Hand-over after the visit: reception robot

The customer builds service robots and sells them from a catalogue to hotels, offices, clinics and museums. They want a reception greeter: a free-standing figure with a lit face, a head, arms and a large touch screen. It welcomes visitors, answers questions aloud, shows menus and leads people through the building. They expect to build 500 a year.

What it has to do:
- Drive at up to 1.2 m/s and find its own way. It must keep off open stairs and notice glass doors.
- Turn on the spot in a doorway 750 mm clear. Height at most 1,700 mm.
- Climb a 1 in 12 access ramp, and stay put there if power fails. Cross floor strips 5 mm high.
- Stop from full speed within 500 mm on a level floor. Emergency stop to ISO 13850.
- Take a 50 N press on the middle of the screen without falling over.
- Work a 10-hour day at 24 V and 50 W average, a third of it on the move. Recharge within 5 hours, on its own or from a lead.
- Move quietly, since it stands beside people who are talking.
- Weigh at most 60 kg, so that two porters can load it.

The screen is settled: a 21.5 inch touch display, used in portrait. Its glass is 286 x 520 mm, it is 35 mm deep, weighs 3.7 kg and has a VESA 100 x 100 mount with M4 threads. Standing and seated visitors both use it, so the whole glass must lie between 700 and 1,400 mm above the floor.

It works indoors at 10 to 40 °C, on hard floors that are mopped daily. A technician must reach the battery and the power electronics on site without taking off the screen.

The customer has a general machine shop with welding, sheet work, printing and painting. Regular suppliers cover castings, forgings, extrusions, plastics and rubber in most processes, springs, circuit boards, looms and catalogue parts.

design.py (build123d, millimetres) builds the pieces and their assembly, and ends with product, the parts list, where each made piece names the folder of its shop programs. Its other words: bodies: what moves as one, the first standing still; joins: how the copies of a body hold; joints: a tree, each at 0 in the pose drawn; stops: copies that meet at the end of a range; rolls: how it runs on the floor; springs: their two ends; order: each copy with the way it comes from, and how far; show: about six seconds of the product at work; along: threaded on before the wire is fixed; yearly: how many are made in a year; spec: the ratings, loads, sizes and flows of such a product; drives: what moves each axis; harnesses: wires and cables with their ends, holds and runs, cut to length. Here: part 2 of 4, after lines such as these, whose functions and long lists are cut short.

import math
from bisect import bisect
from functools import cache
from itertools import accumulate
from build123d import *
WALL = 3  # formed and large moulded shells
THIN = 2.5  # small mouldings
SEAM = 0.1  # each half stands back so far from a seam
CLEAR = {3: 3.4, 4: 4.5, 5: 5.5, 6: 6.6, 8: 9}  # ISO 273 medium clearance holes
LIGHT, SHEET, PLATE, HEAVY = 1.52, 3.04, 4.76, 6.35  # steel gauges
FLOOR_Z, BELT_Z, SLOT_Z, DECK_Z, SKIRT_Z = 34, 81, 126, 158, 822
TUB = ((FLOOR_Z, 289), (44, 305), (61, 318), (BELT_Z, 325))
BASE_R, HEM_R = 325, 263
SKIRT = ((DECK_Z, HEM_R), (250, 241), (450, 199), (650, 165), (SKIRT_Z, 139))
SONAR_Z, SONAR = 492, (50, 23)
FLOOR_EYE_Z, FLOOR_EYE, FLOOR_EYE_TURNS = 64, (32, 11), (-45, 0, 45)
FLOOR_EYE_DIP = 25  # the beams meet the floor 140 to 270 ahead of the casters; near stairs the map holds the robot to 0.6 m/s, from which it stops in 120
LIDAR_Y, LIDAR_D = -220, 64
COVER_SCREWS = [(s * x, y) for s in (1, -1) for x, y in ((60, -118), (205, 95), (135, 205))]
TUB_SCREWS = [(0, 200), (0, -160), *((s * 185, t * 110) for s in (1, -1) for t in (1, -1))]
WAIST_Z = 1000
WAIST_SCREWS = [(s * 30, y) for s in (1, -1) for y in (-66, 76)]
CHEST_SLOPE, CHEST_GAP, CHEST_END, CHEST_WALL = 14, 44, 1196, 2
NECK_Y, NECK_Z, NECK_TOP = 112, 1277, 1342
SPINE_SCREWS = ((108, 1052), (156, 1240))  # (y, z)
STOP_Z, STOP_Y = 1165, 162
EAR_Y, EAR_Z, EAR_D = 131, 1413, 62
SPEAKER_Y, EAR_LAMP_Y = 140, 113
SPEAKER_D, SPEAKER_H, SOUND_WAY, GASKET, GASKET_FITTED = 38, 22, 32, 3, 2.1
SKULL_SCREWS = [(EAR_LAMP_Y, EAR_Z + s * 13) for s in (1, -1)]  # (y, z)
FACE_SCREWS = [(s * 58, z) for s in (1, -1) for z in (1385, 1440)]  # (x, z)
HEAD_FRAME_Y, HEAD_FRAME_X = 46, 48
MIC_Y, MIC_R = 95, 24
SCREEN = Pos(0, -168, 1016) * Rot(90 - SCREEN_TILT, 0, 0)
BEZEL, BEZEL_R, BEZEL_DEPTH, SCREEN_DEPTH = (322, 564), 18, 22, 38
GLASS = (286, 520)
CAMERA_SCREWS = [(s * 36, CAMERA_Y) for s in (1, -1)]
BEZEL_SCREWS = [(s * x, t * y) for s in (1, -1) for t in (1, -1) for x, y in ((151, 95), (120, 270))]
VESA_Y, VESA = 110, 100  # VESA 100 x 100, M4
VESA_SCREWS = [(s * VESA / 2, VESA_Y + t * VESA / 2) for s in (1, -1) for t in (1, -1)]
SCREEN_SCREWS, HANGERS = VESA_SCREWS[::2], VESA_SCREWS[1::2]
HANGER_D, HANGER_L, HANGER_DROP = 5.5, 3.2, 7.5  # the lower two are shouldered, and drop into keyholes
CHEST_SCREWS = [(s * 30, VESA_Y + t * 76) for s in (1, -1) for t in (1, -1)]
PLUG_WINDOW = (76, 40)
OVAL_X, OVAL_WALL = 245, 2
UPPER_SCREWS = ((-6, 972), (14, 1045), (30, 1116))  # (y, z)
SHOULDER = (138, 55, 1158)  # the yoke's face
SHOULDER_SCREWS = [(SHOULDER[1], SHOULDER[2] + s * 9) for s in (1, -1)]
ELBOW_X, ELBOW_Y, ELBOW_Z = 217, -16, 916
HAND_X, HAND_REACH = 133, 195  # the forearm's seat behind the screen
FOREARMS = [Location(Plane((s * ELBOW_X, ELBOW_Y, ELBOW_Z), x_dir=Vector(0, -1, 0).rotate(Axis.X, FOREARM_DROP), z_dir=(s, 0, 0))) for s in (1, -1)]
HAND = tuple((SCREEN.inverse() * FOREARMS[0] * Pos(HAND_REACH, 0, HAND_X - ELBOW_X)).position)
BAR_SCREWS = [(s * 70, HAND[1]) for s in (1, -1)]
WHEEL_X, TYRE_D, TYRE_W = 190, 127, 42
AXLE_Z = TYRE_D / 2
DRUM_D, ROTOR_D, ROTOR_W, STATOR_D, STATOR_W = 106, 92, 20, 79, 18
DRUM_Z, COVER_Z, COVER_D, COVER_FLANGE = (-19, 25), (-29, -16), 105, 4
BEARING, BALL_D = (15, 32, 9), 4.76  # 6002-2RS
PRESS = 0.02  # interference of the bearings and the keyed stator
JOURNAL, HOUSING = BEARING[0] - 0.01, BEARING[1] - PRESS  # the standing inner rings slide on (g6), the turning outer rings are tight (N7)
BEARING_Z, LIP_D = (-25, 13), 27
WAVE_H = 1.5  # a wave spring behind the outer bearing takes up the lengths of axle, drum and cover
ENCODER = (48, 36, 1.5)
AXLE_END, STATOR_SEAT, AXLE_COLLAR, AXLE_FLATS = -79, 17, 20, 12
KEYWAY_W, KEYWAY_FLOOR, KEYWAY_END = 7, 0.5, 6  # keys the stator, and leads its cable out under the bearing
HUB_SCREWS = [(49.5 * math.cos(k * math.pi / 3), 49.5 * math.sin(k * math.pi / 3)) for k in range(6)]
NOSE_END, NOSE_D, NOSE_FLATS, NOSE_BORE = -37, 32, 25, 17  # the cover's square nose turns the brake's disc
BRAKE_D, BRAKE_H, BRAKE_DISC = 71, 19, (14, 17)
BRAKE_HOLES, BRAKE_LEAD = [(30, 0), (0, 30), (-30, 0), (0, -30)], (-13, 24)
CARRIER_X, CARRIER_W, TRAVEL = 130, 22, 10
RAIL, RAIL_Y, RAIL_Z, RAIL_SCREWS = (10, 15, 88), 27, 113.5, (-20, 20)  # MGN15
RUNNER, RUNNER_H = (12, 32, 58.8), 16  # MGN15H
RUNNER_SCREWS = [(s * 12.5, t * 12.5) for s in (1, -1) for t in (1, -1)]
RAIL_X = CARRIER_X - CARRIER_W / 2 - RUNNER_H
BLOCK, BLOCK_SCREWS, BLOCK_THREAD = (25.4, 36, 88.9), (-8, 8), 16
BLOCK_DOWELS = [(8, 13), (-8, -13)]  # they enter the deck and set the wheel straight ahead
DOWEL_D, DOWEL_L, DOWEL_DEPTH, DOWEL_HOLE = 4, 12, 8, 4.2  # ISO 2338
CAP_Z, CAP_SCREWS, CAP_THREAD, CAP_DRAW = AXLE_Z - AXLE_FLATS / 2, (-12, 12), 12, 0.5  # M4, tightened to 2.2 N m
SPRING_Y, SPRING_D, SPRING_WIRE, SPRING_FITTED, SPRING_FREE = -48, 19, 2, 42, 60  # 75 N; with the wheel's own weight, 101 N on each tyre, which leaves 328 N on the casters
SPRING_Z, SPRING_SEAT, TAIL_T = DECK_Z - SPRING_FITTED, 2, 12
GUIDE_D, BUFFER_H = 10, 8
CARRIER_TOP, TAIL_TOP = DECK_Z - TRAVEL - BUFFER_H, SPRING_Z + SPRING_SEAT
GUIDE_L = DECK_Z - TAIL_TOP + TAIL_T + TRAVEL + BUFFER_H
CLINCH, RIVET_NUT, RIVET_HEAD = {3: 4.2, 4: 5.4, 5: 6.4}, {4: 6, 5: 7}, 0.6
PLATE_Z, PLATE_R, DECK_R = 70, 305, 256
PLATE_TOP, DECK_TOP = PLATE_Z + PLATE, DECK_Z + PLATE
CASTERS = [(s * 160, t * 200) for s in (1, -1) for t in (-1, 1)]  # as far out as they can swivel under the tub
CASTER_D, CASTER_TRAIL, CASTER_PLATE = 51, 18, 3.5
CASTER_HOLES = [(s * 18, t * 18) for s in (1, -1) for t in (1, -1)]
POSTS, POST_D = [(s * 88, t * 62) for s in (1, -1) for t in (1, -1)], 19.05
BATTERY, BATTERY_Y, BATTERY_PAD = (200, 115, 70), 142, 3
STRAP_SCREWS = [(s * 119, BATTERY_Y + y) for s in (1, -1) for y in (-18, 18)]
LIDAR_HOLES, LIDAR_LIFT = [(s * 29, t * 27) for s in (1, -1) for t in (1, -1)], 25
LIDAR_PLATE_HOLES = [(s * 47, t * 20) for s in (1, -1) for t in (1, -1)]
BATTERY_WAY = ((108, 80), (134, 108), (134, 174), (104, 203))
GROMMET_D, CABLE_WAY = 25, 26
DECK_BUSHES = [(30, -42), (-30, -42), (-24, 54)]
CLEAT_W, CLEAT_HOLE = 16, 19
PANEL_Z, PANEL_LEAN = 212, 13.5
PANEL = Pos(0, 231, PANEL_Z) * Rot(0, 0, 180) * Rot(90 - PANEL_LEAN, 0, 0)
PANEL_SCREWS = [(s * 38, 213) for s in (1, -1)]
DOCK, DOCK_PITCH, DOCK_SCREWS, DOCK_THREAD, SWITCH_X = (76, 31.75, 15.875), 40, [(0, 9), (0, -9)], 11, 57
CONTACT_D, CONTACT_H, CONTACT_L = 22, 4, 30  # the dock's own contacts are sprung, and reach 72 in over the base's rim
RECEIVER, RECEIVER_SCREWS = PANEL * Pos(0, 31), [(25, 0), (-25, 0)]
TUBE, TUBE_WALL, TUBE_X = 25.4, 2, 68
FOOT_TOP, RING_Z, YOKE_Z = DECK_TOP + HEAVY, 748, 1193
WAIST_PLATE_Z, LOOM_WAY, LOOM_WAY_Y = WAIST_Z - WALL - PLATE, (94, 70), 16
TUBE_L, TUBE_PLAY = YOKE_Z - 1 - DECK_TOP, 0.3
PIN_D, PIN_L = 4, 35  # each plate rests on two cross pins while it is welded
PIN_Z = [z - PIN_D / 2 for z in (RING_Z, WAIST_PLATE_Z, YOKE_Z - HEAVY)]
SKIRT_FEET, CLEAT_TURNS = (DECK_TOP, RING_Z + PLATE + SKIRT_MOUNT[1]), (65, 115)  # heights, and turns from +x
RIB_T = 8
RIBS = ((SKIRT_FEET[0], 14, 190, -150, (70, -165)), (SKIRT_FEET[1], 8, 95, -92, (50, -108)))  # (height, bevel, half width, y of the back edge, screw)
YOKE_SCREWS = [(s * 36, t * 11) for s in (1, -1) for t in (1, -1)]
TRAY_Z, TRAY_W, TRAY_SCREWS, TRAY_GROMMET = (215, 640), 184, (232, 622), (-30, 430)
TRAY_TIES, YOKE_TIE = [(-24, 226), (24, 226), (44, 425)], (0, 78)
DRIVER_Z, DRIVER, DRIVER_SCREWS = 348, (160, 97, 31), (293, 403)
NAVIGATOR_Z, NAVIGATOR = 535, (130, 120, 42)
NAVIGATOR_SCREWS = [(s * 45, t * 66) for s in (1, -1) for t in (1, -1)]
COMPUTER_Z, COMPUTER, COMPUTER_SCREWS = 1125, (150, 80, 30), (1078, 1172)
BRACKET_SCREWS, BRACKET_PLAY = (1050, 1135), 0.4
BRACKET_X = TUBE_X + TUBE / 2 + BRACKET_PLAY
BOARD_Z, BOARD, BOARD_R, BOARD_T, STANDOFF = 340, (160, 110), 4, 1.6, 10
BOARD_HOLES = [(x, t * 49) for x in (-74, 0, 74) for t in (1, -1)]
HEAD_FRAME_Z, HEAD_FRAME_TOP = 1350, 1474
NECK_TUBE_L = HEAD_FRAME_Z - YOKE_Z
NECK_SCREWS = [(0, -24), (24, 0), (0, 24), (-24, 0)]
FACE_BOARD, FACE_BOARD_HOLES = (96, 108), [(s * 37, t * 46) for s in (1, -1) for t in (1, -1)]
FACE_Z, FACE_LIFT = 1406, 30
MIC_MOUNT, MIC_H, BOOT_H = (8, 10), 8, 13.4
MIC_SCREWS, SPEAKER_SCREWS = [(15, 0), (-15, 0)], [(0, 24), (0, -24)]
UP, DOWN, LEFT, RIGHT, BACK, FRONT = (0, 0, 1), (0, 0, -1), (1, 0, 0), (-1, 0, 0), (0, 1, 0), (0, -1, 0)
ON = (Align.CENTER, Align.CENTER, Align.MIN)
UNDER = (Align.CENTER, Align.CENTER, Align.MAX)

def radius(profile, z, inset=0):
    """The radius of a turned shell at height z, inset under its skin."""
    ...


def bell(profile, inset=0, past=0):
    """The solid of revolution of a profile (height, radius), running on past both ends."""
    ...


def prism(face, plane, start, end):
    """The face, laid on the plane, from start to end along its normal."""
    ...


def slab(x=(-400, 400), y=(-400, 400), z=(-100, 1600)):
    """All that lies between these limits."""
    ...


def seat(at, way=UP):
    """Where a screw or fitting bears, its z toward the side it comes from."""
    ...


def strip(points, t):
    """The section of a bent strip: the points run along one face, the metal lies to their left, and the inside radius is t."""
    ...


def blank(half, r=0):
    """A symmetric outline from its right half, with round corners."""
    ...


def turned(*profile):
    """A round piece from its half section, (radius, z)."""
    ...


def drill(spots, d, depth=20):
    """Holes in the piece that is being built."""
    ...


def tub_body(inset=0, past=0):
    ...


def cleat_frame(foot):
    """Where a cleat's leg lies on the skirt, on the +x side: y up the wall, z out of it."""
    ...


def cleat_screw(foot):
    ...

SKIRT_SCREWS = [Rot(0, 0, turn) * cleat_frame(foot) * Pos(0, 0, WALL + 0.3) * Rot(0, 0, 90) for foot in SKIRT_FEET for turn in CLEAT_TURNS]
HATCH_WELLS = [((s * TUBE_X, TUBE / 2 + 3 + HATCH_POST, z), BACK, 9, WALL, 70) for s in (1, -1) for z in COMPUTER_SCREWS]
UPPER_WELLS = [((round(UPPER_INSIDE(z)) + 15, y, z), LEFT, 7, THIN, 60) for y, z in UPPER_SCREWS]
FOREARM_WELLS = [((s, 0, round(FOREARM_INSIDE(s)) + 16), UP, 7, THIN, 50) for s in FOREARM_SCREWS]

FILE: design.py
# ---------------------------------------------------------------- hub motor and suspension


def make_axle():
    r, end = JOURNAL / 2, BEARING_Z[1] + BEARING[2]
    with BuildPart() as part:
        add(turned((0, AXLE_END + 2.6), (1.5, AXLE_END), (r - 0.8, AXLE_END), (r, AXLE_END + 0.8), (r, COVER_Z[1]), (STATOR_SEAT / 2 - 0.3, COVER_Z[1]), (STATOR_SEAT / 2, COVER_Z[1] + 0.3), (STATOR_SEAT / 2, STATOR_W / 2),
                   (AXLE_COLLAR / 2, STATOR_W / 2), (AXLE_COLLAR / 2, BEARING_Z[1] - WAVE_H), (r, BEARING_Z[1] - WAVE_H), (r, end - 0.8), (r - 0.8, end), (0, end)))
        with Locations(*((0, s * (AXLE_FLATS / 2 + 5), CARRIER_X - WHEEL_X) for s in (1, -1))):
            Box(20, 10, CARRIER_W + 0.2, mode=Mode.SUBTRACT)
        with BuildSketch(Plane.YZ.offset(KEYWAY_FLOOR)):
            with Locations((0, AXLE_END)):
                SlotOverall(2 * (KEYWAY_END - AXLE_END), KEYWAY_W, rotation=90)
        extrude(amount=10, mode=Mode.SUBTRACT)
    return part.part


DRUM_BORE = ((ROTOR_D / 2 + 0.5, DRUM_Z[0]), (ROTOR_D / 2, DRUM_Z[0] + 0.5), (ROTOR_D / 2, ROTOR_W / 2), (ROTOR_D / 2 - 3, ROTOR_W / 2), (ROTOR_D / 2 - 3, BEARING_Z[1]), (HOUSING / 2 + 0.5, BEARING_Z[1]),
             (HOUSING / 2, BEARING_Z[1] + 0.5), (HOUSING / 2, BEARING_Z[1] + BEARING[2]), (LIP_D / 2, BEARING_Z[1] + BEARING[2]), (LIP_D / 2, DRUM_Z[1]))
DRUM_FACE = ((26, DRUM_Z[1]), (DRUM_D / 2 - 1, TYRE_W / 2 + 1), (DRUM_D / 2, TYRE_W / 2))
PILOT_Z = COVER_Z[1] + ENCODER[2]  # the collar that centres the encoder's ring is cut with the bearing's seat
SPIGOT_D = ROTOR_D - 0.08
COVER_BORE = ((HOUSING / 2 + 0.5, PILOT_Z), (HOUSING / 2, PILOT_Z - 0.5), (HOUSING / 2, BEARING_Z[0]), (LIP_D / 2, BEARING_Z[0]), (LIP_D / 2, BEARING_Z[0] - 1), (NOSE_BORE / 2, BEARING_Z[0] - 1), (NOSE_BORE / 2, NOSE_END))
COVER_SPIGOT = ((ENCODER[1] / 2 - 0.32, PILOT_Z), (ENCODER[1] / 2 - 0.02, PILOT_Z - 0.3), (ENCODER[1] / 2 - 0.02, COVER_Z[1]),
                (SPIGOT_D / 2 - 0.5, COVER_Z[1]), (SPIGOT_D / 2, COVER_Z[1] - 0.5), (SPIGOT_D / 2, DRUM_Z[0]), (COVER_D / 2, DRUM_Z[0]))
COVER_BOSS = ((NOSE_D / 2 - 1, NOSE_END), (NOSE_D / 2, NOSE_END + 1), (NOSE_D / 2, COVER_Z[0]), (21, COVER_Z[0]), (22, COVER_Z[0] + 1), (22, DRUM_Z[0] - COVER_FLANGE), (COVER_D / 2, DRUM_Z[0] - COVER_FLANGE))


def blind(spots, d, depth, pitch):
    """Blind tapped holes in the piece that is being built, drilled on past the thread."""
    drill(spots, d, depth)
    drill(spots, d - pitch, depth + 3 * pitch)


def make_hub_drum():
    with BuildPart() as part:
        add(turned(*DRUM_BORE, *DRUM_FACE, (DRUM_D / 2, DRUM_Z[0])))
        blind([(*p, DRUM_Z[0]) for p in HUB_SCREWS], 3, 8, 0.5)
    return part.part


def make_hub_cover():
    with BuildPart() as part:
        add(turned(*COVER_BORE, *COVER_BOSS, *COVER_SPIGOT[::-1]))
        with BuildSketch(Plane.XY.offset(NOSE_END)):
            Circle(NOSE_D)
            Rectangle(NOSE_FLATS, NOSE_FLATS, mode=Mode.SUBTRACT)
        extrude(amount=COVER_Z[0] - NOSE_END, mode=Mode.SUBTRACT)
        drill([(*p, DRUM_Z[0]) for p in HUB_SCREWS], CLEAR[3])
    return part.part


def make_tyre():
    """Vulcanised onto the blasted and primed drum."""
    with BuildPart() as part:
        Cylinder(TYRE_D / 2, TYRE_W)
        fillet(part.edges().filter_by(GeomType.CIRCLE), 6)
        Hole(DRUM_D / 2)
    return part.part


CARRIER_HOLES = [*BRAKE_HOLES[:3], *((RAIL_Y + y, RAIL_Z + z - AXLE_Z) for y, z in RUNNER_SCREWS)]
LEAD_WAY = 10


def carrier_outline():
    """Seen along the axle, about the axle."""
    lug, slot, roof = CAP_Z + CAP_DRAW, BEARING[0] / 2 + 0.03, AXLE_Z + AXLE_FLATS / 2
    toe, web, tail, back = -36, -24, SPRING_Y - 13, RAIL_Y + 18
    with BuildSketch() as side:
        with Locations((0, -AXLE_Z)):
            Polygon((toe, lug), (-slot, lug), (-slot, roof), (slot, roof), (slot, lug), (back, lug), (back, CARRIER_TOP), (RAIL_Y - 18, CARRIER_TOP), (web, TAIL_TOP),
                    (tail, TAIL_TOP), (tail, TAIL_TOP - TAIL_T), (web, TAIL_TOP - TAIL_T), (web, roof), (toe, roof), align=None)
        corner = lambda y, z: side.vertices().sort_by_distance((y, z - AXLE_Z))[0]
        fillet([corner(web, z) for z in (roof, TAIL_TOP - TAIL_T, TAIL_TOP)], 8)
        fillet([corner(-slot, roof), corner(slot, roof)], 3.3)
    return side.sketch


def make_wheel_carrier():
    with BuildPart() as part:
        add(prism(carrier_outline(), Plane.YZ, -CARRIER_W / 2, CARRIER_W / 2))
        drill([seat((0, *p), LEFT) for p in CARRIER_HOLES], CLEAR[3])
        drill([seat((0, *BRAKE_LEAD), LEFT)], LEAD_WAY)
        with Locations((0, SPRING_Y, TAIL_TOP - AXLE_Z)):
            CounterBoreHole(GUIDE_D / 2 + 2, SPRING_D / 2 + 0.25, SPRING_SEAT, TAIL_T + 1)
        blind([(0, y, CAP_Z + CAP_DRAW - AXLE_Z) for y in CAP_SCREWS], 4, CAP_THREAD, 0.7)
    return part.part


def make_rail_block():
    """Hangs under the deck. With the tub off and its two screws and the spring's guide out, the whole drive drops through the bottom plate."""
    with BuildPart() as part:
        Box(*BLOCK, align=UNDER)
        drill([seat((0, 0, RAIL_Z + z - DECK_Z), LEFT) for z in RAIL_SCREWS], CLEAR[4])
        blind([(0, y, 0) for y in BLOCK_SCREWS], 6, BLOCK_THREAD, 1)
        drill(BLOCK_DOWELS, DOWEL_D - PRESS, DOWEL_DEPTH)
    return part.part


def make_axle_cap():
    with BuildPart() as part:
        with BuildSketch():
            RectangleRounded(CARRIER_W - 1, 50, 4)
        extrude(amount=HEAVY)
        drill([(0, y, 0) for y in CAP_SCREWS], CLEAR[5])
    return part.part


GUIDE = ((GUIDE_D / 2 - 0.4, 0), (GUIDE_D / 2, 0.4), (GUIDE_D / 2, GUIDE_L), (11, GUIDE_L), (11, GUIDE_L + 3))


def make_spring_guide():
    with BuildPart() as part:
        add(turned((0, 0), *GUIDE, (0, GUIDE[-1][1])))
        blind([(0, 0, 0)], 5, 14, 0.8)
    return part.part


def ring(outer, bore, height):
    with BuildPart() as part:
        Cylinder(outer / 2, height, align=ON)
        Hole(bore / 2)
    return part.part


def make_spring():
    return ring(SPRING_D, SPRING_D - 2 * SPRING_WIRE, SPRING_FITTED)


# ---------------------------------------------------------------- chassis

CASTER_SCREWS = [(x + u, y + v) for x, y in CASTERS for u, v in CASTER_HOLES]
BLOCK_X = RAIL_X - BLOCK[0] / 2
DRIVE_SCREWS = [(s * BLOCK_X, RAIL_Y + y) for s in (1, -1) for y in BLOCK_SCREWS]
DRIVE_DOWELS = [(s * BLOCK_X + x, RAIL_Y + y) for s in (1, -1) for x, y in BLOCK_DOWELS]
GUIDES = [(s * CARRIER_X, SPRING_Y) for s in (1, -1)]
LIDAR_SCREWS = [(x, LIDAR_Y + y) for x, y in LIDAR_HOLES]
LOW_CLEAT_SCREWS, HIGH_CLEAT_SCREWS = ([Rot(0, 0, turn) * cleat_screw(foot) for turn in CLEAT_TURNS] for foot in SKIRT_FEET)
LOW_RIB_SCREWS, HIGH_RIB_SCREWS = ([(s * x, y) for s in (1, -1)] for *_, (x, y) in RIBS)
SKIRT_MOUNTS = HIGH_RIB_SCREWS + [tuple(s.position)[:2] for s in HIGH_CLEAT_SCREWS]
PLATE_TIES = [(-24, y) for y in (-125, -45, 35)]


def tie_slots(spots):
    """A pair of slots at each spot, with a bridge between them for a cable tie."""
    with BuildSketch() as slots:
        with Locations(*spots):
            with GridLocations(11, 0, 2, 1):
                SlotOverall(9, 5, rotation=90)
    return slots.sketch


def make_bottom_plate():
    with BuildPart() as part:
        with BuildSketch() as plan:
            Circle(PLATE_R)
            with PolarLocations(WHEEL_X - 24, 2):  # the drives drop out through these
                RectangleRounded(104, 140, 8, mode=Mode.SUBTRACT)
            with Locations((BLOCK_X, 9), (-BLOCK_X, 9)):
                RectangleRounded(80, 78, 8, mode=Mode.SUBTRACT)
            with Locations((0, -PLATE_R)):  # the lidar drops out through this
                RectangleRounded(74, 240, 6, mode=Mode.SUBTRACT)
            with Locations(*(Rot(0, 0, turn) * Pos(0, -PLATE_R) for turn in FLOOR_EYE_TURNS)):
                RectangleRounded(24, 36, 6, mode=Mode.SUBTRACT)
            add(tie_slots(PLATE_TIES), mode=Mode.SUBTRACT)
        extrude(amount=PLATE)
        drill(CASTER_SCREWS + TUB_SCREWS + STRAP_SCREWS + [(x, LIDAR_Y + y) for x, y in LIDAR_PLATE_HOLES], 4)
        drill(POSTS, CLEAR[8])
    return part.part


def make_lidar_plate():
    with BuildPart() as part:
        extrude(blank(((22, -18), (22, -33), (55, -27), (55, 33)), 3), PLATE)
        drill(LIDAR_HOLES, 3)
        drill(LIDAR_PLATE_HOLES, CLEAR[4])
    return part.part


def make_post():
    with BuildPart() as part:
        Cylinder(POST_D / 2, DECK_Z - PLATE_TOP, align=ON)
        blind([(0, 0, 0), (0, 0, DECK_Z - PLATE_TOP)], 8, 18, 1.2)
    return part.part


def make_deck():
    with BuildPart() as part:
        Cylinder(DECK_R, PLATE, align=ON)
        extrude(blank(BATTERY_WAY, 6), PLATE, mode=Mode.SUBTRACT)
        drill(POSTS, CLEAR[8])
        drill(DRIVE_SCREWS, CLEAR[6])
        drill(DRIVE_DOWELS, DOWEL_HOLE)
        drill(GUIDES, CLEAR[5])
        drill(DECK_BUSHES, CABLE_WAY)
        drill(COVER_SCREWS + PANEL_SCREWS + LOW_RIB_SCREWS + [tuple(s.position)[:2] for s in LOW_CLEAT_SCREWS], 4)
    return part.part


def make_battery_strap():
    x, y, top = BATTERY[0] / 2 + 0.3, BATTERY[1] / 2 + 0.3, BATTERY[2] + BATTERY_PAD
    with BuildPart() as part:
        add(prism(strip([(-130, 0), (-x, 0), (-x, top), (x, top), (x, 0), (130, 0)], LIGHT), Plane.XZ, -28, 28))
        add(prism(strip([(-y, top - 18), (-y, top), (y, top), (y, top - 18)], LIGHT), Plane.YZ, -40, 40))
        drill([(u, v - BATTERY_Y) for u, v in STRAP_SCREWS], CLEAR[4])
    return part.part


def make_battery_pad():
    with BuildPart() as part:
        with BuildSketch():
            RectangleRounded(BATTERY[0] - 10, BATTERY[1] - 15, 6)
        extrude(amount=BATTERY_PAD)
    return part.part


def cleat(foot):
    leg, screw = cleat_frame(foot), cleat_screw(foot)
    middle, top = leg.position, (leg * Pos(0, 8)).position
    corner = middle - (top - middle) * (CLEAT_HOLE / (top.Z - middle.Z))
    own = Pos(-screw.position.X, 0, -foot)
    with BuildPart() as part:
        add(prism(strip([(-8, 0), (corner.X - screw.position.X, 0), (top.X - screw.position.X, top.Z - foot)], SHEET), Plane.XZ, -CLEAT_W / 2, CLEAT_W / 2))
        drill([(0, 0, 0)], CLEAR[4], 5)
        drill([own * leg], CLINCH[4], 5)
    return part.part


def make_lower_cleat():
    return cleat(SKIRT_FEET[0])


def make_upper_cleat():
    return cleat(SKIRT_FEET[1])


def make_service_panel():
    top = (PANEL * Pos(0, 57)).position
    corner = PANEL.position.Y + (PANEL_Z - DECK_TOP) * math.tan(math.radians(PANEL_LEAN))
    with BuildPart() as part:
        add(prism(strip([(PANEL_SCREWS[0][1] - 9, DECK_TOP), (corner, DECK_TOP), (top.Y, top.Z)], SHEET), Plane.YZ, -81, 81))
        drill([(*p, DECK_TOP) for p in PANEL_SCREWS] + [PANEL * Pos(*p) for p in DOCK_SCREWS], CLEAR[4], 5)
        drill([PANEL * Pos(s * DOCK_PITCH / 2, 0) for s in (1, -1)], 24, 5)
        drill([PANEL * Pos(SWITCH_X, 0)], 19.3, 5)  # 19 mm push button
        drill([PANEL * Pos(-SWITCH_X, 0)], 16.3, 5)  # GX16 socket
        drill([RECEIVER], 14, 5)
        drill([RECEIVER * Pos(*p) for p in RECEIVER_SCREWS], 3, 5)
    return part.part


def make_dock_block():
    with BuildPart() as part:
        Box(*DOCK, align=ON)
        drill([(s * DOCK_PITCH / 2, 0) for s in (1, -1)], 6.2)
        blind(DOCK_SCREWS, 4, DOCK_THREAD, 0.7)
    return part.part


def make_dock_contact():
    return turned((0, -CONTACT_L), (2.3, -CONTACT_L), (3, 0.7 - CONTACT_L), (3, 0), (CONTACT_D / 2, 0), (CONTACT_D / 2, CONTACT_H), (0, CONTACT_H))


# ---------------------------------------------------------------- column and brackets


def sockets(*spots):
    """Square holes that locate and clock the tubes."""
    with BuildSketch() as holes:
        with Locations(*spots):
            RectangleRounded(TUBE + TUBE_PLAY, TUBE + TUBE_PLAY, 3)
    return holes.sketch


UPRIGHTS = [(TUBE_X, 0), (-TUBE_X, 0)]


def make_column_foot():
    with BuildPart() as part:
        with BuildSketch():
            RectangleRounded(204, 152, 12)
            with GridLocations(0, 150, 1, 2):
                RectangleRounded(100, 116, 10, mode=Mode.SUBTRACT)  # clear of the cables that come up through the deck
            add(sockets(*UPRIGHTS), mode=Mode.SUBTRACT)
        extrude(amount=HEAVY)
        drill(DRIVE_SCREWS, CLEAR[6])
        drill(POSTS, CLEAR[8])
    return part.part


# (height, face, thread)
UPRIGHT_HOLES = [*((z, BACK, 4) for z in TRAY_SCREWS + COMPUTER_SCREWS), *((z, FRONT, 4) for z in DRIVER_SCREWS), *((z, way, 5) for z in BRACKET_SCREWS for way in (LEFT, RIGHT))]


def square_tube(length):
    with BuildPart() as part:
        with BuildSketch():
            RectangleRounded(TUBE, TUBE, 3)
            RectangleRounded(TUBE - 2 * TUBE_WALL, TUBE - 2 * TUBE_WALL, 3 - TUBE_WALL, mode=Mode.SUBTRACT)
        extrude(amount=length)
    return part.part


def make_upright():
    with BuildPart() as part:
        add(square_tube(TUBE_L))
        for z, way, d in UPRIGHT_HOLES:
            with Locations(seat(Vector(way) * (TUBE / 2) + Vector(0, 0, z - DECK_TOP), way)):
                CounterSinkHole(RIVET_NUT[d] / 2, RIVET_NUT[d] / 2 + RIVET_HEAD, 4, 90)
        drill([seat((0, 0, z - DECK_TOP), BACK) for z in PIN_Z], PIN_D)
    return part.part


def column_ways():
    with BuildSketch() as ways:
        add(sockets(*UPRIGHTS))
        with Locations((0, LOOM_WAY_Y)):
            RectangleRounded(*LOOM_WAY, 12)
    return ways.sketch


def make_skirt_plate():
    with BuildPart() as part:
        with BuildSketch():
            Circle(140)
            Rectangle(190, 300, mode=Mode.INTERSECT)
            add(column_ways(), mode=Mode.SUBTRACT)
            with Locations((0, -65)):
                RectangleRounded(120, 55, 15, mode=Mode.SUBTRACT)
        extrude(amount=PLATE)
        drill(SKIRT_MOUNTS, 4)
    return part.part


def make_waist_plate():
    with BuildPart() as part:
        with BuildSketch():
            Circle(93)
            add(column_ways(), mode=Mode.SUBTRACT)
        extrude(amount=PLATE)
        drill(WAIST_SCREWS, 4)
    return part.part


def make_column_cap():
    with BuildPart() as part:
        with BuildSketch():
            RectangleRounded(178, 42, 8)
            add(sockets(*UPRIGHTS), mode=Mode.SUBTRACT)
        extrude(amount=HEAVY)
        drill(YOKE_SCREWS, 6)
    return part.part


def make_tray():
    """Lies on the uprights' rear faces: its x is the robot's right, its y the height."""
    with BuildPart() as part:
        with BuildSketch():
            add(blank([(TRAY_W / 2, z) for z in TRAY_Z], 8))
            add(tie_slots([(-x, z) for x, z in TRAY_TIES]), mode=Mode.SUBTRACT)
        extrude(amount=LIGHT)
        drill([(s * TUBE_X, z) for s in (1, -1) for z in TRAY_SCREWS], CLEAR[4])
        drill([(x, BOARD_Z + y) for x, y in BOARD_HOLES], CLINCH[3])
        drill([(x, NAVIGATOR_Z + y) for x, y in NAVIGATOR_SCREWS], CLINCH[3])
        drill([(-TRAY_GROMMET[0], TRAY_GROMMET[1])], GROMMET_D)
    return part.part


def make_screen_bracket():
    x, web = BRACKET_X, -CHEST_GAP - WALL - SHEET
    with BuildPart() as part:
        add(prism(strip([(-x, -160), (-x, web), (x, web), (x, -160)], SHEET), Plane.XZ, -196, -64))
        with BuildSketch(Plane.YZ):
            Polygon((64, -40), (64, -110), (86, -152), (104, -152), (196, -109), (196, -40), align=None)
        extrude(amount=100, both=True, mode=Mode.INTERSECT)
        add(prism(blank(((42, 24), (64, 50), (64, 64))), Plane.XY, web, web + SHEET))
        with BuildSketch(Plane.XY.offset(web)):
            with Locations((0, VESA_Y)):
                RectangleRounded(PLUG_WINDOW[0] + 20, PLUG_WINDOW[1] + 30, 10)
            with Locations(*((u, v + HANGER_DROP) for u, v in HANGERS)):
                Circle(HANGER_D / 2 + 2)
                with Locations((0, -HANGER_DROP / 2)):
                    SlotCenterToCenter(HANGER_DROP - 0.3, HANGER_D + 0.3, rotation=90)
        extrude(amount=SHEET, mode=Mode.SUBTRACT)
        drill([(*p, web) for p in SCREEN_SCREWS], CLEAR[4], 5)
        drill([(*p, web) for p in CHEST_SCREWS], CLINCH[4], 5)
        drill([SCREEN.inverse() * seat((0, 0, z), LEFT) for z in BRACKET_SCREWS], CLEAR[5], 100)
    return part.part


def make_hand_bar():
    with BuildPart() as part:
        add(prism(strip([(HAND[0], HAND[2] - 10), (HAND[0], -SCREEN_DEPTH), (-HAND[0], -SCREEN_DEPTH), (-HAND[0], HAND[2] - 10)], PLATE), Plane.XZ, -20, 20))
        drill([(x, 0, -SCREEN_DEPTH) for x, _ in BAR_SCREWS], CLEAR[4], 5)
        drill([seat((0, 0, HAND[2]), LEFT)], CLINCH[5], 200)
    return part.part


def make_yoke():
    x, y, z = SHOULDER[0], SHOULDER[1], SHOULDER[2] - YOKE_Z
    with BuildPart() as part:
        extrude(blank(((86, -21), (120, y - 24), (120, y + 24), (22, STOP_Y - 18))), PLATE)
        add(prism(strip([(x, z - 19), (x, PLATE), (-x, PLATE), (-x, z - 19)], PLATE), Plane.XZ, -y - 24, 24 - y))
        add(prism(strip([(STOP_Y, STOP_Z - YOKE_Z - 18), (STOP_Y, PLATE), (NECK_Y, PLATE)], PLATE), Plane.YZ, -22, 22))
        extrude(tie_slots([YOKE_TIE]), PLATE, mode=Mode.SUBTRACT)
        drill(YOKE_SCREWS, CLEAR[6], 5)
        extrude(sockets((0, NECK_Y)), PLATE, mode=Mode.SUBTRACT)
        drill([seat((0, v, w - YOKE_Z), LEFT) for v, w in SHOULDER_SCREWS], CLINCH[5], 200)
        drill([seat((0, STOP_Y, STOP_Z - YOKE_Z), BACK)], 22.3, 6)  # 22 mm push button, IEC 60947-5-1
    return part.part


def make_neck_tube():
    return square_tube(NECK_TUBE_L)


def make_neck_flange():
    with BuildPart() as part:
        Cylinder(31, PLATE, align=ON)
        extrude(sockets((0, 0)), PLATE, mode=Mode.SUBTRACT)
        drill(NECK_SCREWS, 4)
    return part.part


def make_head_frame():
    x, y, top, ear = HEAD_FRAME_X, HEAD_FRAME_Y, HEAD_FRAME_TOP - HEAD_FRAME_Z, EAR_Z - HEAD_FRAME_Z
    with BuildPart() as part:
        add(prism(strip([(-x, ear + 32), (-x, 0), (x, 0), (x, ear + 32)], LIGHT), Plane.XZ, -158, -100))
        add(prism(strip([(MIC_Y + 8, top), (y, top), (y, 0), (NECK_Y, 0)], LIGHT), Plane.YZ, -43, 43))
        add(prism(blank(((64, FACE_SCREWS[0][1] - HEAD_FRAME_Z - 8), (64, FACE_SCREWS[1][1] - HEAD_FRAME_Z + 8)), 5), Plane.XZ, -y - LIGHT, -y))
        with BuildSketch(Plane.XZ.offset(-y)):
            with Locations((0, FACE_Z - HEAD_FRAME_Z)):
                RectangleRounded(56, 70, 8)
        extrude(amount=-LIGHT, mode=Mode.SUBTRACT)
        drill([(u, NECK_Y + v) for u, v in NECK_SCREWS], CLEAR[4], 3)
        with BuildSketch():
            with Locations((0, NECK_Y)):
                RectangleRounded(TUBE + 2, TUBE + 2, 4)
        extrude(amount=LIGHT, mode=Mode.SUBTRACT)
        drill([(0, NECK_Y + NECK_SCREWS[0][1], top)], 12, 3)  # lets the driver down to the front screw
        drill([seat((u, y, w - HEAD_FRAME_Z), BACK) for u, w in FACE_SCREWS], CLEAR[3], 3)
        drill([seat((u, y, FACE_Z - HEAD_FRAME_Z + v), BACK) for u, v in FACE_BOARD_HOLES] + [Pos(u, MIC_Y + v, top) for u, v in MIC_SCREWS], CLINCH[3], 3)
        drill([seat((0, v, w - HEAD_FRAME_Z), LEFT) for v, w in SKULL_SCREWS + [(SPEAKER_Y + u, EAR_Z + v) for u, v in SPEAKER_SCREWS]], CLINCH[3], 60)
        drill([seat((0, SPEAKER_Y, ear), LEFT)], 24, 60)
        drill([seat((0, EAR_LAMP_Y, ear), LEFT)], 5.1, 60)
    return part.part


def board(size, holes):
    with BuildPart() as part:
        with BuildSketch():
            RectangleRounded(*size, BOARD_R)
        extrude(amount=BOARD_T)
        drill(holes, 3.2)
    return part.part


def make_power_board():
    return board(BOARD, BOARD_HOLES)


def make_face_board():
    return board(FACE_BOARD, FACE_BOARD_HOLES)


# ---------------------------------------------------------------- bought units


def make_stator():
    """Laminations with 27 wound teeth, the Hall and encoder board, and a key that carries the cable"""
    with BuildPart() as part:
        with BuildSketch():
            Circle(STATOR_D / 2)
            with PolarLocations(STATOR_D / 2 - 7, 27):
                Rectangle(18, 1.6, mode=Mode.SUBTRACT)
        extrude(amount=STATOR_W / 2, both=True)
        with BuildSketch():
            with PolarLocations(30.5, 27, 180 / 27):
                Rectangle(12, 3.6)
        extrude(amount=STATOR_W / 2 + 2.5, both=True)
        with Locations((0, 0, -STATOR_W / 2 - 4.5)):
            add(ring(60, 34, 2))
        Hole((STATOR_SEAT - PRESS) / 2)
        add(slab((KEYWAY_FLOOR + 0.3, STATOR_SEAT / 2 + 1), (0.03 - KEYWAY_W / 2, KEYWAY_W / 2 - 0.03), (-STATOR_W / 2, 2)))
    return part.part


def make_rotor():
    """A steel ring with 30 magnets"""
    with BuildPart() as part:
        with BuildSketch():
            Circle(ROTOR_D / 2 - 0.03)
            Circle(STATOR_D / 2 + 0.5, mode=Mode.SUBTRACT)
            with PolarLocations(STATOR_D / 2, 30):
                Rectangle(7, 1.2, mode=Mode.SUBTRACT)
        extrude(amount=ROTOR_W / 2, both=True)
    return part.part


def make_encoder_ring():
    return ring(*ENCODER)


def make_bearing_inner():
    with BuildPart() as part:
        add(ring(20.4, BEARING[0], BEARING[2]))
        with Locations((0, 0, BEARING[2] / 2)):
            Torus((BEARING[0] + BEARING[1]) / 4, BALL_D / 2 + 0.01, mode=Mode.SUBTRACT)
    return part.part


def make_bearing_outer():
    """With its balls and seals."""
    with BuildPart() as part:
        add(ring(BEARING[1], 21, BEARING[2]))
        with Locations((0, 0, BEARING[2] / 2)):
            Torus((BEARING[0] + BEARING[1]) / 4, BALL_D / 2)
    return part.part


def make_wave_spring():
    return ring(AXLE_COLLAR, BEARING[0] + 0.2, WAVE_H)  # at its fitted height


def make_cable_seal():
    """Fills the keyway round the cable under the inner bearing"""
    with BuildPart() as part:
        with BuildSketch():
            Circle(JOURNAL / 2)
            with Locations((KEYWAY_FLOOR, 0)):
                Rectangle(JOURNAL, KEYWAY_W, align=(Align.MIN, Align.CENTER), mode=Mode.INTERSECT)
        extrude(amount=BEARING[2])
        drill([(KEYWAY_FLOOR + KEYWAY_W / 2, 0)], 5.6)
    return part.part


def make_brake():
    """Magnet, sprung armature and end plate, drawn released"""
    low, high = BRAKE_DISC
    with BuildPart() as part:
        add(ring(BRAKE_D, 37, BRAKE_H))
        with Locations((0, 0, (low + high) / 2)):
            Cylinder(BRAKE_D, high - low + 0.2, mode=Mode.SUBTRACT)
            with PolarLocations(BRAKE_D / 2 - 4, 3):
                Cylinder(2.5, high - low + 1)
        drill(BRAKE_HOLES, 3, 5)
    return part.part


def make_brake_disc():
    with BuildPart() as part:
        with BuildSketch(Plane.XY.offset(BRAKE_DISC[0])):
            Circle(BRAKE_D / 2 - 8)
            Rectangle(NOSE_FLATS + 0.1, NOSE_FLATS + 0.1, mode=Mode.SUBTRACT)
        extrude(amount=BRAKE_DISC[1] - BRAKE_DISC[0])
    return part.part


def make_rail():
    with BuildPart() as part:
        with BuildSketch():
            Rectangle(*RAIL[:2], align=(Align.MIN, Align.CENTER))
            with Locations(*((7, s * RAIL[1] / 2) for s in (1, -1))):
                Circle(1.2, mode=Mode.SUBTRACT)
        extrude(amount=RAIL[2] / 2, both=True)
        drill([seat((0, 0, z), LEFT) for z in RAIL_SCREWS], 4, 7)
    return part.part

def make_runner():
    with BuildPart() as part:
        with BuildSketch():
            with Locations((RUNNER_H, 0)):
                Rectangle(*RUNNER[:2], align=(Align.MAX, Align.CENTER))
            Rectangle(2 * RAIL[0] + 0.1, RAIL[1] + 0.1, mode=Mode.SUBTRACT)
            with Locations(*((7, s * RAIL[1] / 2) for s in (1, -1))):
                Circle(1.18)
        extrude(amount=RUNNER[2] / 2, both=True)
        drill([seat((RUNNER_H, *p), LEFT) for p in RUNNER_SCREWS], 3, 4)
    return part.part


def make_buffer():
    return ring(18, GUIDE_D - 0.4, BUFFER_H)


def make_caster_plate():
    with BuildPart() as part:
        with BuildSketch():
            RectangleRounded(48, 48, 5)
        extrude(amount=-CASTER_PLATE)
        Cylinder(17, 8, align=UNDER)
        Cylinder(4, 13, align=UNDER)
        drill(CASTER_HOLES, CLEAR[4])
    return part.part


def make_caster_fork():
    axle = (CASTER_TRAIL, CASTER_D / 2 - PLATE_Z)
    with BuildPart() as part:
        with BuildSketch(Plane.YZ):
            Polygon((-13, -12), (axle[0] - 7, axle[1] - 4), (axle[0] + 8, axle[1]), (18, -12), align=None)
            with Locations(axle):
                Circle(8.2)
        extrude(amount=12.5, both=True)
        add(slab((-10.5, 10.5), z=(-80, -15)), mode=Mode.SUBTRACT)
        with Locations((0, 0, -8.1)):
            Cylinder(18, 6, align=UNDER)
        drill([(0, 0, 0)], 8.1, 13.1)
        with Locations(seat((0, *axle), LEFT)):
            Cylinder(3, 27)
    return part.part


def make_caster_wheel():
    with BuildPart() as part:
        Cylinder(CASTER_D / 2, 20.6)
        fillet(part.edges().filter_by(GeomType.CIRCLE), 4)
        Hole(3.05)
    return part.part


def make_battery():
    with BuildPart() as part:
        Box(*BATTERY, align=ON)
        fillet(part.edges(), 4)
    return part.part


def make_lidar():
    with BuildPart() as part:
        with BuildSketch():
            RectangleRounded(67, 63, 4)
        extrude(amount=4)
        add(turned((0, 4), (30, 4), (30, 26), (LIDAR_D / 2, 26), (LIDAR_D / 2, 57), (LIDAR_D / 2 - 3, 60), (0, 60)))
        drill(LIDAR_HOLES, CLEAR[3])
    return part.part


def make_floor_sensor():
    with BuildPart() as part:
        for wide, inset in ((-0.3, -0.4), (8, WALL + SEAM)):
            with BuildSketch(mode=Mode.PRIVATE) as window:
                with Locations((0, FLOOR_EYE_Z)):
                    SlotOverall(FLOOR_EYE[0] + wide, FLOOR_EYE[1] - 0.3)
            add(prism(window.sketch, Plane.XZ, BASE_R - 32, BASE_R + 10) & tub_body(inset))
        beam = Vector(FRONT).rotate(Axis.X, FLOOR_EYE_DIP)
        drill([seat((s * 5, -radius(TUB, FLOOR_EYE_Z), FLOOR_EYE_Z), beam) for s in (1, -1)], 5, 3)  # sender and receiver
    return part.part


def make_sonar():
    with BuildPart() as part:
        for more, inset in ((-0.3, -0.8), (10, WALL + SEAM)):
            with BuildSketch(mode=Mode.PRIVATE) as window:
                with Locations((0, SONAR_Z)):
                    SlotOverall(SONAR[0] + more, SONAR[1] + more)
            add(prism(window.sketch, Plane.XZ, 168, 220) & bell(SKIRT, inset))
        drill([seat((s * 13, -199, SONAR_Z), FRONT) for s in (1, -1)], 16, 10)
    return part.part


def make_dock_receiver():
    """Three eyes between baffles tell whether the dock's beacon lies left, right or dead astern"""
    with BuildPart() as part:
        with BuildSketch():
            RectangleRounded(58, 18, 3)
        extrude(amount=3)
        Box(40, 18, 12, align=ON)
        drill([(x, 0, 12) for x in (-12, 0, 12)], 8, 5)
        drill(RECEIVER_SCREWS, CLEAR[3])
    return part.part


def case(size, holes, d, fins=0):
    """A cased unit with a mounting flange."""
    with BuildPart() as part:
        with BuildSketch():
            RectangleRounded(size[0], 2 * max(y for _, y in holes) + 12, 4)
        extrude(amount=3)
        with BuildSketch():
            RectangleRounded(size[0], size[1], 3)
        extrude(amount=size[2])
        if fins:
            with Locations((0, 0, size[2])):
                with GridLocations(9, 0, fins, 1):
                    Box(5, size[1], 12, mode=Mode.SUBTRACT)
        drill(holes, CLEAR[d])
    return part.part


def make_motor_driver():
    return case(DRIVER, [(s * TUBE_X, z - DRIVER_Z) for s in (1, -1) for z in DRIVER_SCREWS], 4, 15)


def make_navigation_computer():
    return case(NAVIGATOR, NAVIGATOR_SCREWS, 3, 13)


def make_android_computer():
    return case(COMPUTER, [(s * TUBE_X, z - COMPUTER_Z) for s in (1, -1) for z in COMPUTER_SCREWS], 4)


DISPLAY_BACK = -35


def make_display():
    """Touch glass over a 21.5 inch panel of 292 x 496, with its controller's case behind."""
    with BuildPart() as part:
        with BuildSketch():
            RectangleRounded(*GLASS, 2)
        extrude(amount=-WALL)
        with Locations((0, 0, -WALL)):
            Box(292, 496, 13, align=UNDER)
            Box(200, 430, -DISPLAY_BACK - WALL, align=UNDER)
        with Locations(*((*p, THIN - SCREEN_DEPTH) for p in BAR_SCREWS)):
            Cylinder(8, 1, align=ON)
        drill([(*p, DISPLAY_BACK) for p in VESA_SCREWS + BAR_SCREWS], 4, 9)
    return part.part


def make_camera():
    with BuildPart() as part:
        with Locations((0, 0, -9)):
            Box(80, 10, BOARD_T, align=UNDER)
            Box(12, 8, 5, align=UNDER)
            Cylinder(4, 8.7, align=ON)
        drill([(x, 0, -9) for x, _ in CAMERA_SCREWS], 2.5)
    return part.part


def make_microphone_array():
    with BuildPart() as part:
        Cylinder(MIC_R + 5, BOARD_T, align=ON)
        with PolarLocations(MIC_R, 6):
            Cylinder(3, MIC_H, align=ON)
        with Locations((0, 22)):
            Box(12, 6, 5, align=UNDER)
        drill(MIC_SCREWS, 3.2)
    return part.part


def make_microphone_boot():
    """Seals a capsule to its own hole in the crown"""
    return turned((3, BOARD_T), (4.5, BOARD_T), (4.5, MIC_H + 2), (2.8, BOOT_H), (1.5, BOOT_H), (1.5, MIC_H), (3, MIC_H))


def make_speaker():
    r = SPEAKER_D / 2
    with BuildPart() as part:
        add(turned((0, -8), (11, -8), (11, 0), (r, 0), (r, SPEAKER_H), (SOUND_WAY / 2, SPEAKER_H), (6, SPEAKER_H - 4), (0, SPEAKER_H - 2.5)))
        with BuildSketch():
            SlotOverall(56, 9, rotation=90)
        extrude(amount=2)
        drill(SPEAKER_SCREWS, CLEAR[3])
    return part.part


def make_ear_lamp():
    with BuildPart() as part:
        Cylinder(2.5, 8.6, align=ON)
        fillet(part.edges().sort_by(Axis.Z)[-1], 2.3)
        Cylinder(2.9, 1, align=ON)
        Box(3, 0.5, 4, align=UNDER)
    return part.part


def make_stop_button():
    return turned((0, -32), (10, -32), (10, -14), (11, -14), (11, 0), (15, 0), (15, 14), (9, 14), (9, 19), (15, 19), (15, 26), (12, 29), (0, 30))


def make_power_switch():
    return turned((0, -32), (8.5, -32), (8.5, -14), (9.5, -14), (9.5, 0), (11, 0), (10, 2), (7.5, 2), (7.5, 3), (0, 3))


def make_charge_socket():
    return turned((0, -16), (7, -16), (7, -11), (8, -11), (8, 0), (9.5, 0), (9.5, 2), (7.5, 2), (7.5, 7), (6.3, 7), (6.3, -2), (0, -2))


def grommet(t):
    r = GROMMET_D / 2
    return turned((r - 3, -1), (r - 2, -2), (r + 1.5, -2), (r + 1.5, 0), (r, 0), (r, t), (r + 1.5, t), (r + 1.5, t + 2), (r - 2, t + 2), (r - 3, t + 1))


def make_edge_trim():
    with BuildPart() as part:
        for grow, low, high, mode in ((5, -1.2, PLATE + 1.2, Mode.ADD), (6, 0, PLATE, Mode.SUBTRACT), (0, 0, PLATE, Mode.ADD), (-1.5, -2, PLATE + 2, Mode.SUBTRACT)):
            with BuildSketch(Plane.XY.offset(low)):
                RectangleRounded(LOOM_WAY[0] + 2 * grow, LOOM_WAY[1] + 2 * grow, 12 + grow)
            extrude(amount=high - low, mode=mode)
    return part.part


def make_cable_bush():
    r = CABLE_WAY / 2
    return turned((r - 2, -0.5), (r - 1, -1.5), (r + 2, -1.5), (r + 2, 0), (r, 0), (r, 6.3), (r + 0.6, 6.5), (r - 0.7, 8), (r - 2, 7))


def make_tube_bush():
    with BuildPart() as part:
        for side, r, height in ((TUBE, 3, 1.5), (TUBE - 2 * TUBE_WALL, 3 - TUBE_WALL, -8)):
            with BuildSketch():
                RectangleRounded(side, side, r)
            extrude(amount=height)
        Hole(9)
    return part.part


def rubber_mount(d, across, height):
    """A rubber bobbin, with a stud below and a tapped plate above."""
    return turned((0, -STUD), (d / 2, -STUD), (d / 2, 0), (across / 2, 0), (across / 2, height), (d / 2, height), (d / 2, height - d - 2), (0, height - d - 2))


def make_spring_pin():
    r, half = PIN_D / 2, PIN_L / 2
    return turned((r - 0.8, -half), (r - 0.3, -half), (r, 0.7 - half), (r, half - 0.7), (r - 0.3, half), (r - 0.8, half))


def make_dowel():
    r = DOWEL_D / 2
    return turned((0, 0), (r - 0.4, 0), (r, 0.4), (r, DOWEL_L - 0.4), (r - 0.4, DOWEL_L), (0, DOWEL_L))


def make_hanger_screw():
    with BuildPart() as part:
        add(turned((0, -6), (1.5, -6), (2, -5.5), (2, 0), (HANGER_D / 2, 0), (HANGER_D / 2, HANGER_L), (4.25, HANGER_L), (4.25, HANGER_L + 1.8), (3.6, HANGER_L + 2.4), (0, HANGER_L + 2.4)))
        with BuildSketch(Plane.XY.offset(HANGER_L + 2.4)):
            RegularPolygon(1.25, 6, major_radius=False)
        extrude(amount=-2, mode=Mode.SUBTRACT)
    return part.part


def clinch_nut(d):
    across, high = {3: (6.3, 1.5), 4: (7.9, 2), 5: (8.7, 2)}[d]
    return turned((d / 2, -0.9), (CLINCH[d] / 2, -0.9), (CLINCH[d] / 2, 0), (across / 2, 0), (across / 2, high), (d / 2, high))


def rivet_nut(d):
    """Countersunk flush in the tube's wall, and upset behind it."""
    r = RIVET_NUT[d] / 2
    return turned((r - 0.6, 0), (r + RIVET_HEAD, 0), (r, -RIVET_HEAD), (r, -TUBE_WALL), (r + 1.2, -TUBE_WALL), (r + 1.2, -TUBE_WALL - 1.2), (r, -TUBE_WALL - 1.2), (r, -10), (d / 2, -10), (d / 2, -3.5), (r - 0.6, -3.5))


def make_lock_nut_m6():
    with BuildPart() as part:
        add(nut(6, 10, 5.2))
        add(turned((3, 5.2), (4.7, 5.2), (4, 7), (3, 7)))
    return part.part


def nut(d, flats, height):
    with BuildPart() as part:
        with BuildSketch():
            RegularPolygon(flats / 2, 6, major_radius=False)
        extrude(amount=height)
        Hole(d / 2)
    return part.part


STUD = 4.5


def spacer(d, flats, length, stud=STUD):
    """A hexagon spacer, with a stud below and a tapped hole above."""
    with BuildPart() as part:
        with BuildSketch():
            RegularPolygon(flats / 2, 6, major_radius=False)
        extrude(amount=length)
        Cylinder(d / 2, stud, align=UNDER)
        drill([(0, 0, length)], d, 9)
    return part.part


# (head diameter, head height, key) by standard and thread
HEADS = {"ISO4762": {3: (5.5, 3, 2.5), 4: (7, 4, 3), 5: (8.5, 5, 4), 6: (10, 6, 5), 8: (13, 8, 6)}, "ISO7380": {3: (5.7, 1.65, 2), 4: (7.6, 2.2, 2.5), 5: (9.5, 2.75, 3)}, "TAPPING": {2.2: (4.2, 1.8, 0), 2.9: (5.5, 2.4, 0)}}


def screw(standard, d, length):
    across, high, key = HEADS[standard][d]
    crown = ((across / 2, 0.9 * high), (0.45 * across, high)) if standard == "ISO4762" else ((across / 2, 0.2 * high), (0.42 * across, 0.6 * high), (0.24 * across, high))
    tip = ((0.38 * d, -length), (d / 2, 0.12 * d - length)) if key else ((0.1 * d, -length), (d / 2, 0.8 * d - length))
    with BuildPart() as part:
        add(turned((0, -length), *tip, (d / 2, 0), (across / 2, 0), *crown, (0, high)))
        with BuildSketch(Plane.XY.offset(high)):
            if key:
                RegularPolygon(key / 2, 6, major_radius=False)
            else:
                Rectangle(0.8 * d, 0.2 * d)
                Rectangle(0.2 * d, 0.8 * d)
        extrude(amount=-0.55 * high, mode=Mode.SUBTRACT)
    return part.part


# ---------------------------------------------------------------- places

STANCE = Rot(0, 0, 90)
SIDES = (1, -1)
HANDS = ((1, "left", 1), (-1, "right", 2))
BOTH_SIDES = [Pos(), Rot(0, 0, 180)]
HUBS = [Location(Plane((s * WHEEL_X, 0, AXLE_Z), x_dir=FRONT, z_dir=(s, 0, 0))) for s in SIDES]
BEARINGS = [hub * Pos(0, 0, z) for hub in HUBS for z in BEARING_Z]
BRAKES = [hub * Pos(0, 0, CARRIER_X + CARRIER_W / 2 - WHEEL_X) for hub in HUBS]
RAILS = [Pos(s * RAIL_X, RAIL_Y, RAIL_Z) * turn for s, turn in zip(SIDES, BOTH_SIDES)]
OVALS = [Pos(x, 0, UPPER_SCREWS[1][1]) * Location(Plane.YZ) for x in (OVAL_X - 0.6, 0.6 - OVAL_X - OVAL_WALL)]
CONTACTS = [PANEL * Pos(s * DOCK_PITCH / 2, 0, DOCK[2]) for s in SIDES]
TRAY = Location(Plane((0, TUBE / 2, 0), x_dir=RIGHT, z_dir=BACK))
POWER_BOARD = TRAY * Pos(0, BOARD_Z, STANDOFF)
FACE = Pos(0, HEAD_FRAME_Y - FACE_LIFT, FACE_Z) * Rot(90, 0, 0)
MIC = Pos(0, MIC_Y, HEAD_FRAME_TOP + MIC_MOUNT[1])
SPEAKERS = [Location(Plane((s * HEAD_FRAME_X, SPEAKER_Y, EAR_Z), x_dir=(0, s, 0), z_dir=(s, 0, 0))) for s in SIDES]
STOP = seat((0, STOP_Y, STOP_Z), BACK)
STANDOFFS = [POWER_BOARD * Pos(*p, -STANDOFF) for p in BOARD_HOLES]
FACE_SPACERS = [FACE * Pos(*p, -FACE_LIFT) for p in FACE_BOARD_HOLES]
MIC_MOUNTS = [MIC * Pos(*p, -MIC_MOUNT[1]) for p in MIC_SCREWS]


def on(spots, z, way=UP, place=Pos()):
    return [place * seat((*p, z), way) for p in spots]


def on_uprights(heights, way, over):
    return [seat((s * TUBE_X, way[1] * (TUBE / 2 + over), z), way) for s in SIDES for z in heights]


# Every screwed joint: its screw and where the heads bear. Hub, axle, brake, rail, guide, caster, post and column screws take medium threadlocker
STANDARDS = {"Cap": "ISO4762", "Button": "ISO7380", "Tapping": "TAPPING"}
FIXINGS = {
    "casters": ("Button screw M4x8", on(CASTER_SCREWS, PLATE_Z - CASTER_PLATE, DOWN)),
    "posts": ("Cap screw M8x20", on(POSTS, PLATE_Z, DOWN)),
    "guides": ("Cap screw M5x16", on(GUIDES, DECK_TOP)),
    "strap": ("Button screw M4x6", on(STRAP_SCREWS, PLATE_TOP + LIGHT)),
    "lidar": ("Cap screw M3x10", on(LIDAR_SCREWS, PLATE_Z + LIDAR_LIFT + 4)),
    "lidar plate": ("Button screw M4x10", on(LIDAR_PLATE_HOLES, PLATE_Z - PLATE, DOWN, Pos(0, LIDAR_Y))),
    "tub": ("Button screw M4x10", on(TUB_SCREWS, FLOOR_Z, DOWN)),
    "cover": ("Button screw M4x8", on(COVER_SCREWS, DECK_Z - WALL, DOWN)),
    "column": ("Cap screw M8x20", on(POSTS, FOOT_TOP)),
    "dock": ("Button screw M4x12", on(DOCK_SCREWS, -SHEET, DOWN, PANEL)),
    "panel": ("Button screw M4x8", on(PANEL_SCREWS, DECK_TOP + SHEET)),
    "tray": ("Button screw M4x10", on_uprights(TRAY_SCREWS, BACK, LIGHT)),
    "driver": ("Button screw M4x12", on_uprights(DRIVER_SCREWS, FRONT, 3)),
    "back cover": ("Button screw M4x10", [seat(w[0], BACK) * Pos(0, 0, WALL) for w in HATCH_WELLS]),
    "power board": ("Button screw M3x6", on(BOARD_HOLES, BOARD_T, UP, POWER_BOARD)),
    "navigator": ("Button screw M3x6", on(NAVIGATOR_SCREWS, LIGHT + 3, UP, TRAY * Pos(0, NAVIGATOR_Z))),
    "receiver": ("Button screw M3x6", on(RECEIVER_SCREWS, 3, UP, RECEIVER)),
    "ribs": ("Button screw M4x12", on(LOW_RIB_SCREWS, SKIRT_FEET[0] + RIB_T) + on(HIGH_RIB_SCREWS, SKIRT_FEET[1] + RIB_T)),
    "rear cleats": ("Button screw M4x8", LOW_CLEAT_SCREWS + HIGH_CLEAT_SCREWS),
    **{f"skirt {k}": ("Button screw M4x10", [spot]) for k, spot in enumerate(SKIRT_SCREWS)},
    "waist": ("Button screw M4x8", on(WAIST_SCREWS, WAIST_Z)),
    "yoke": ("Cap screw M6x12", on(YOKE_SCREWS, YOKE_Z + PLATE)),
    "chest": ("Button screw M4x10", on(CHEST_SCREWS, -CHEST_GAP, UP, SCREEN)),
    "camera": ("Tapping screw 2.2x6.5", on(CAMERA_SCREWS, -9 - BOARD_T, DOWN, SCREEN)),
    "bezel": ("Tapping screw 2.9x9.5", on(BEZEL_SCREWS, 1 - BEZEL_DEPTH, DOWN, SCREEN)),
    "hand bar": ("Button screw M4x12", on(BAR_SCREWS, -SCREEN_DEPTH - PLATE, DOWN, SCREEN)),
    "screen": ("Button screw M4x10", on(SCREEN_SCREWS, -CHEST_GAP - WALL - SHEET, DOWN, SCREEN)),
    "head": ("Button screw M4x6", on(NECK_SCREWS, HEAD_FRAME_Z + LIGHT, UP, Pos(0, NECK_Y))),
    "face board": ("Button screw M3x6", on(FACE_BOARD_HOLES, BOARD_T, UP, FACE)),
    "microphones": ("Button screw M3x6", on(MIC_SCREWS, BOARD_T, UP, MIC)),
    "face": ("Tapping screw 2.9x9.5", [seat((x, HEAD_FRAME_Y + LIGHT, z), BACK) for x, z in FACE_SCREWS]),
}
for s, hand, n in HANDS:
    out = (s, 0, 0)
    FIXINGS |= {
        f"{hand} hub": ("Button screw M3x10", on(HUB_SCREWS, DRUM_Z[0] - COVER_FLANGE, DOWN, HUBS[n - 1])),
        f"{hand} axle": ("Button screw M4x16", on([(s * CARRIER_X, y) for y in CAP_SCREWS], CAP_Z - HEAVY, DOWN)),
        f"{hand} brake": ("Cap screw M3x25", [seat((s * (CARRIER_X - CARRIER_W / 2), y, AXLE_Z + z), (-s, 0, 0)) for y, z in BRAKE_HOLES[:3]]),
        f"{hand} runner": ("Cap screw M3x25", [RAILS[n - 1] * seat((RUNNER_H + CARRIER_W, *p), LEFT) for p in RUNNER_SCREWS]),
        f"{hand} rail": ("Cap screw M4x30", [RAILS[n - 1] * seat((-BLOCK[0], 0, z), RIGHT) for z in RAIL_SCREWS]),
        f"{hand} drive": ("Cap screw M6x25", on(DRIVE_SCREWS[2 * n - 2 : 2 * n], FOOT_TOP)),
        f"{hand} bracket": ("Button screw M5x12", [seat((s * (BRACKET_X + SHEET), 0, z), out) for z in BRACKET_SCREWS]),
        f"{hand} speaker": ("Button screw M3x6", on(SPEAKER_SCREWS, 2, UP, SPEAKERS[n - 1])),
        f"{hand} skull": ("Button screw M3x6", [seat((s * (HEAD_FRAME_X + THIN), *p), out) for p in SKULL_SCREWS]),
        f"{hand} hand": ("Button screw M5x10", on([(HAND_REACH, 0)], HAND_X - ELBOW_X + THIN, UP, FOREARMS[n - 1])),
        f"{hand} elbow": ("Cap screw M6x16", on([(0, 0)], THIN + 1.6, UP, FOREARMS[n - 1])),
        f"{hand} shoulder": ("Cap screw M5x16", [seat((s * (SHOULDER[0] + 2 * WALL + 1), *p), out) for p in SHOULDER_SCREWS]),
        f"{hand} forearm": ("Tapping screw 2.9x9.5", [FOREARMS[n - 1] * Pos(w[0]) * Pos(0, 0, THIN) for w in FOREARM_WELLS]),
        f"{hand} upper arm": ("Tapping screw 2.9x9.5", [seat((s * (x + THIN), y, z), out) for (x, y, z), *_ in UPPER_WELLS]),
    }
FIXINGS["spine"] = ("Button screw M4x8", [seat((4, *p), LEFT) for p in SPINE_SCREWS])
HATCH_POSTS = on_uprights(COMPUTER_SCREWS, BACK, 3)


def behind(joint, grip, host):
    """A self-clinching nut on the far face of the sheet, for each screw of the joint."""
    kind, spots = FIXINGS[joint]
    return [(f"Clinch nut {kind.split()[-1][:2]}", joint, host, at * seat((0, 0, -grip), DOWN)) for at in spots]


def in_uprights(joint, d, spots, grip):
    return [(f"Rivet nut M{d}", joint, f"Upright-{1 if at.position.X > 0 else 2}", at * Pos(0, 0, -grip)) for at in spots]


# Nuts wherever sheet or tube is thinner than the screw: (kind, joint, what carries it, place)
NUTS = [*behind("navigator", 3 + LIGHT, "Tray-1"), *behind("chest", WALL + SHEET, "Screen bracket-1"),
        *(("Clinch nut M3", joint, "Head frame-1", at * seat((0, 0, -LIGHT), DOWN)) for joint, spots in (("face board", FACE_SPACERS), ("microphones", MIC_MOUNTS)) for at in spots),
        *in_uprights("tray", 4, FIXINGS["tray"][1], LIGHT), *in_uprights("driver", 4, FIXINGS["driver"][1], 3), *in_uprights("computer", 4, HATCH_POSTS, 3)]
REAR_CLEATS = ["Lower cleat-1", "Lower cleat-2", "Upper cleat-1", "Upper cleat-2"]
for k, name in enumerate(REAR_CLEATS):
    NUTS += behind(f"skirt {k}", WALL + 0.3 + SHEET, name)
for s, hand, n in HANDS:
    NUTS += [*behind(f"{hand} skull", THIN + LIGHT, "Head frame-1"), *behind(f"{hand} speaker", 2 + LIGHT, "Head frame-1"), *behind(f"{hand} shoulder", 1 + 2 * WALL + PLATE, "Yoke-1"),
             *behind(f"{hand} hand", THIN + PLATE, "Hand bar-1"), *in_uprights(f"{hand} bracket", 5, FIXINGS[f"{hand} bracket"][1], SHEET)]
NUT_NAMES = [f"{kind}-{[other[0] for other in NUTS[: k + 1]].count(kind)}" for k, (kind, *_) in enumerate(NUTS)]


def each(piece, places):
    return [STANCE * place * piece for place in places]


def screws(kind):
    d, length = map(float, kind.split()[-1].lstrip("M").split("x"))
    return each(screw(STANDARDS[kind.split()[0]], d, length), [spot for name, spots in FIXINGS.values() if name == kind for spot in spots])


def nuts(kind):
    return each((clinch_nut if kind.startswith("Clinch") else rivet_nut)(int(kind[-1])), [place for name, _, _, place in NUTS if name == kind])


def thread(male, d, pitch, start, end, at=(0, 0)):
    return {"male": male, "d": d, "pitch": pitch, "from": [*at, start], "to": [*at, end]}


MOTOR = "frameless outrunner hub motor 24 V 100 W, 3 N m, with Hall sensors and 1024-line encoder"
CASTER = "swivel castor 51 mm, polyurethane wheel, 70 high"
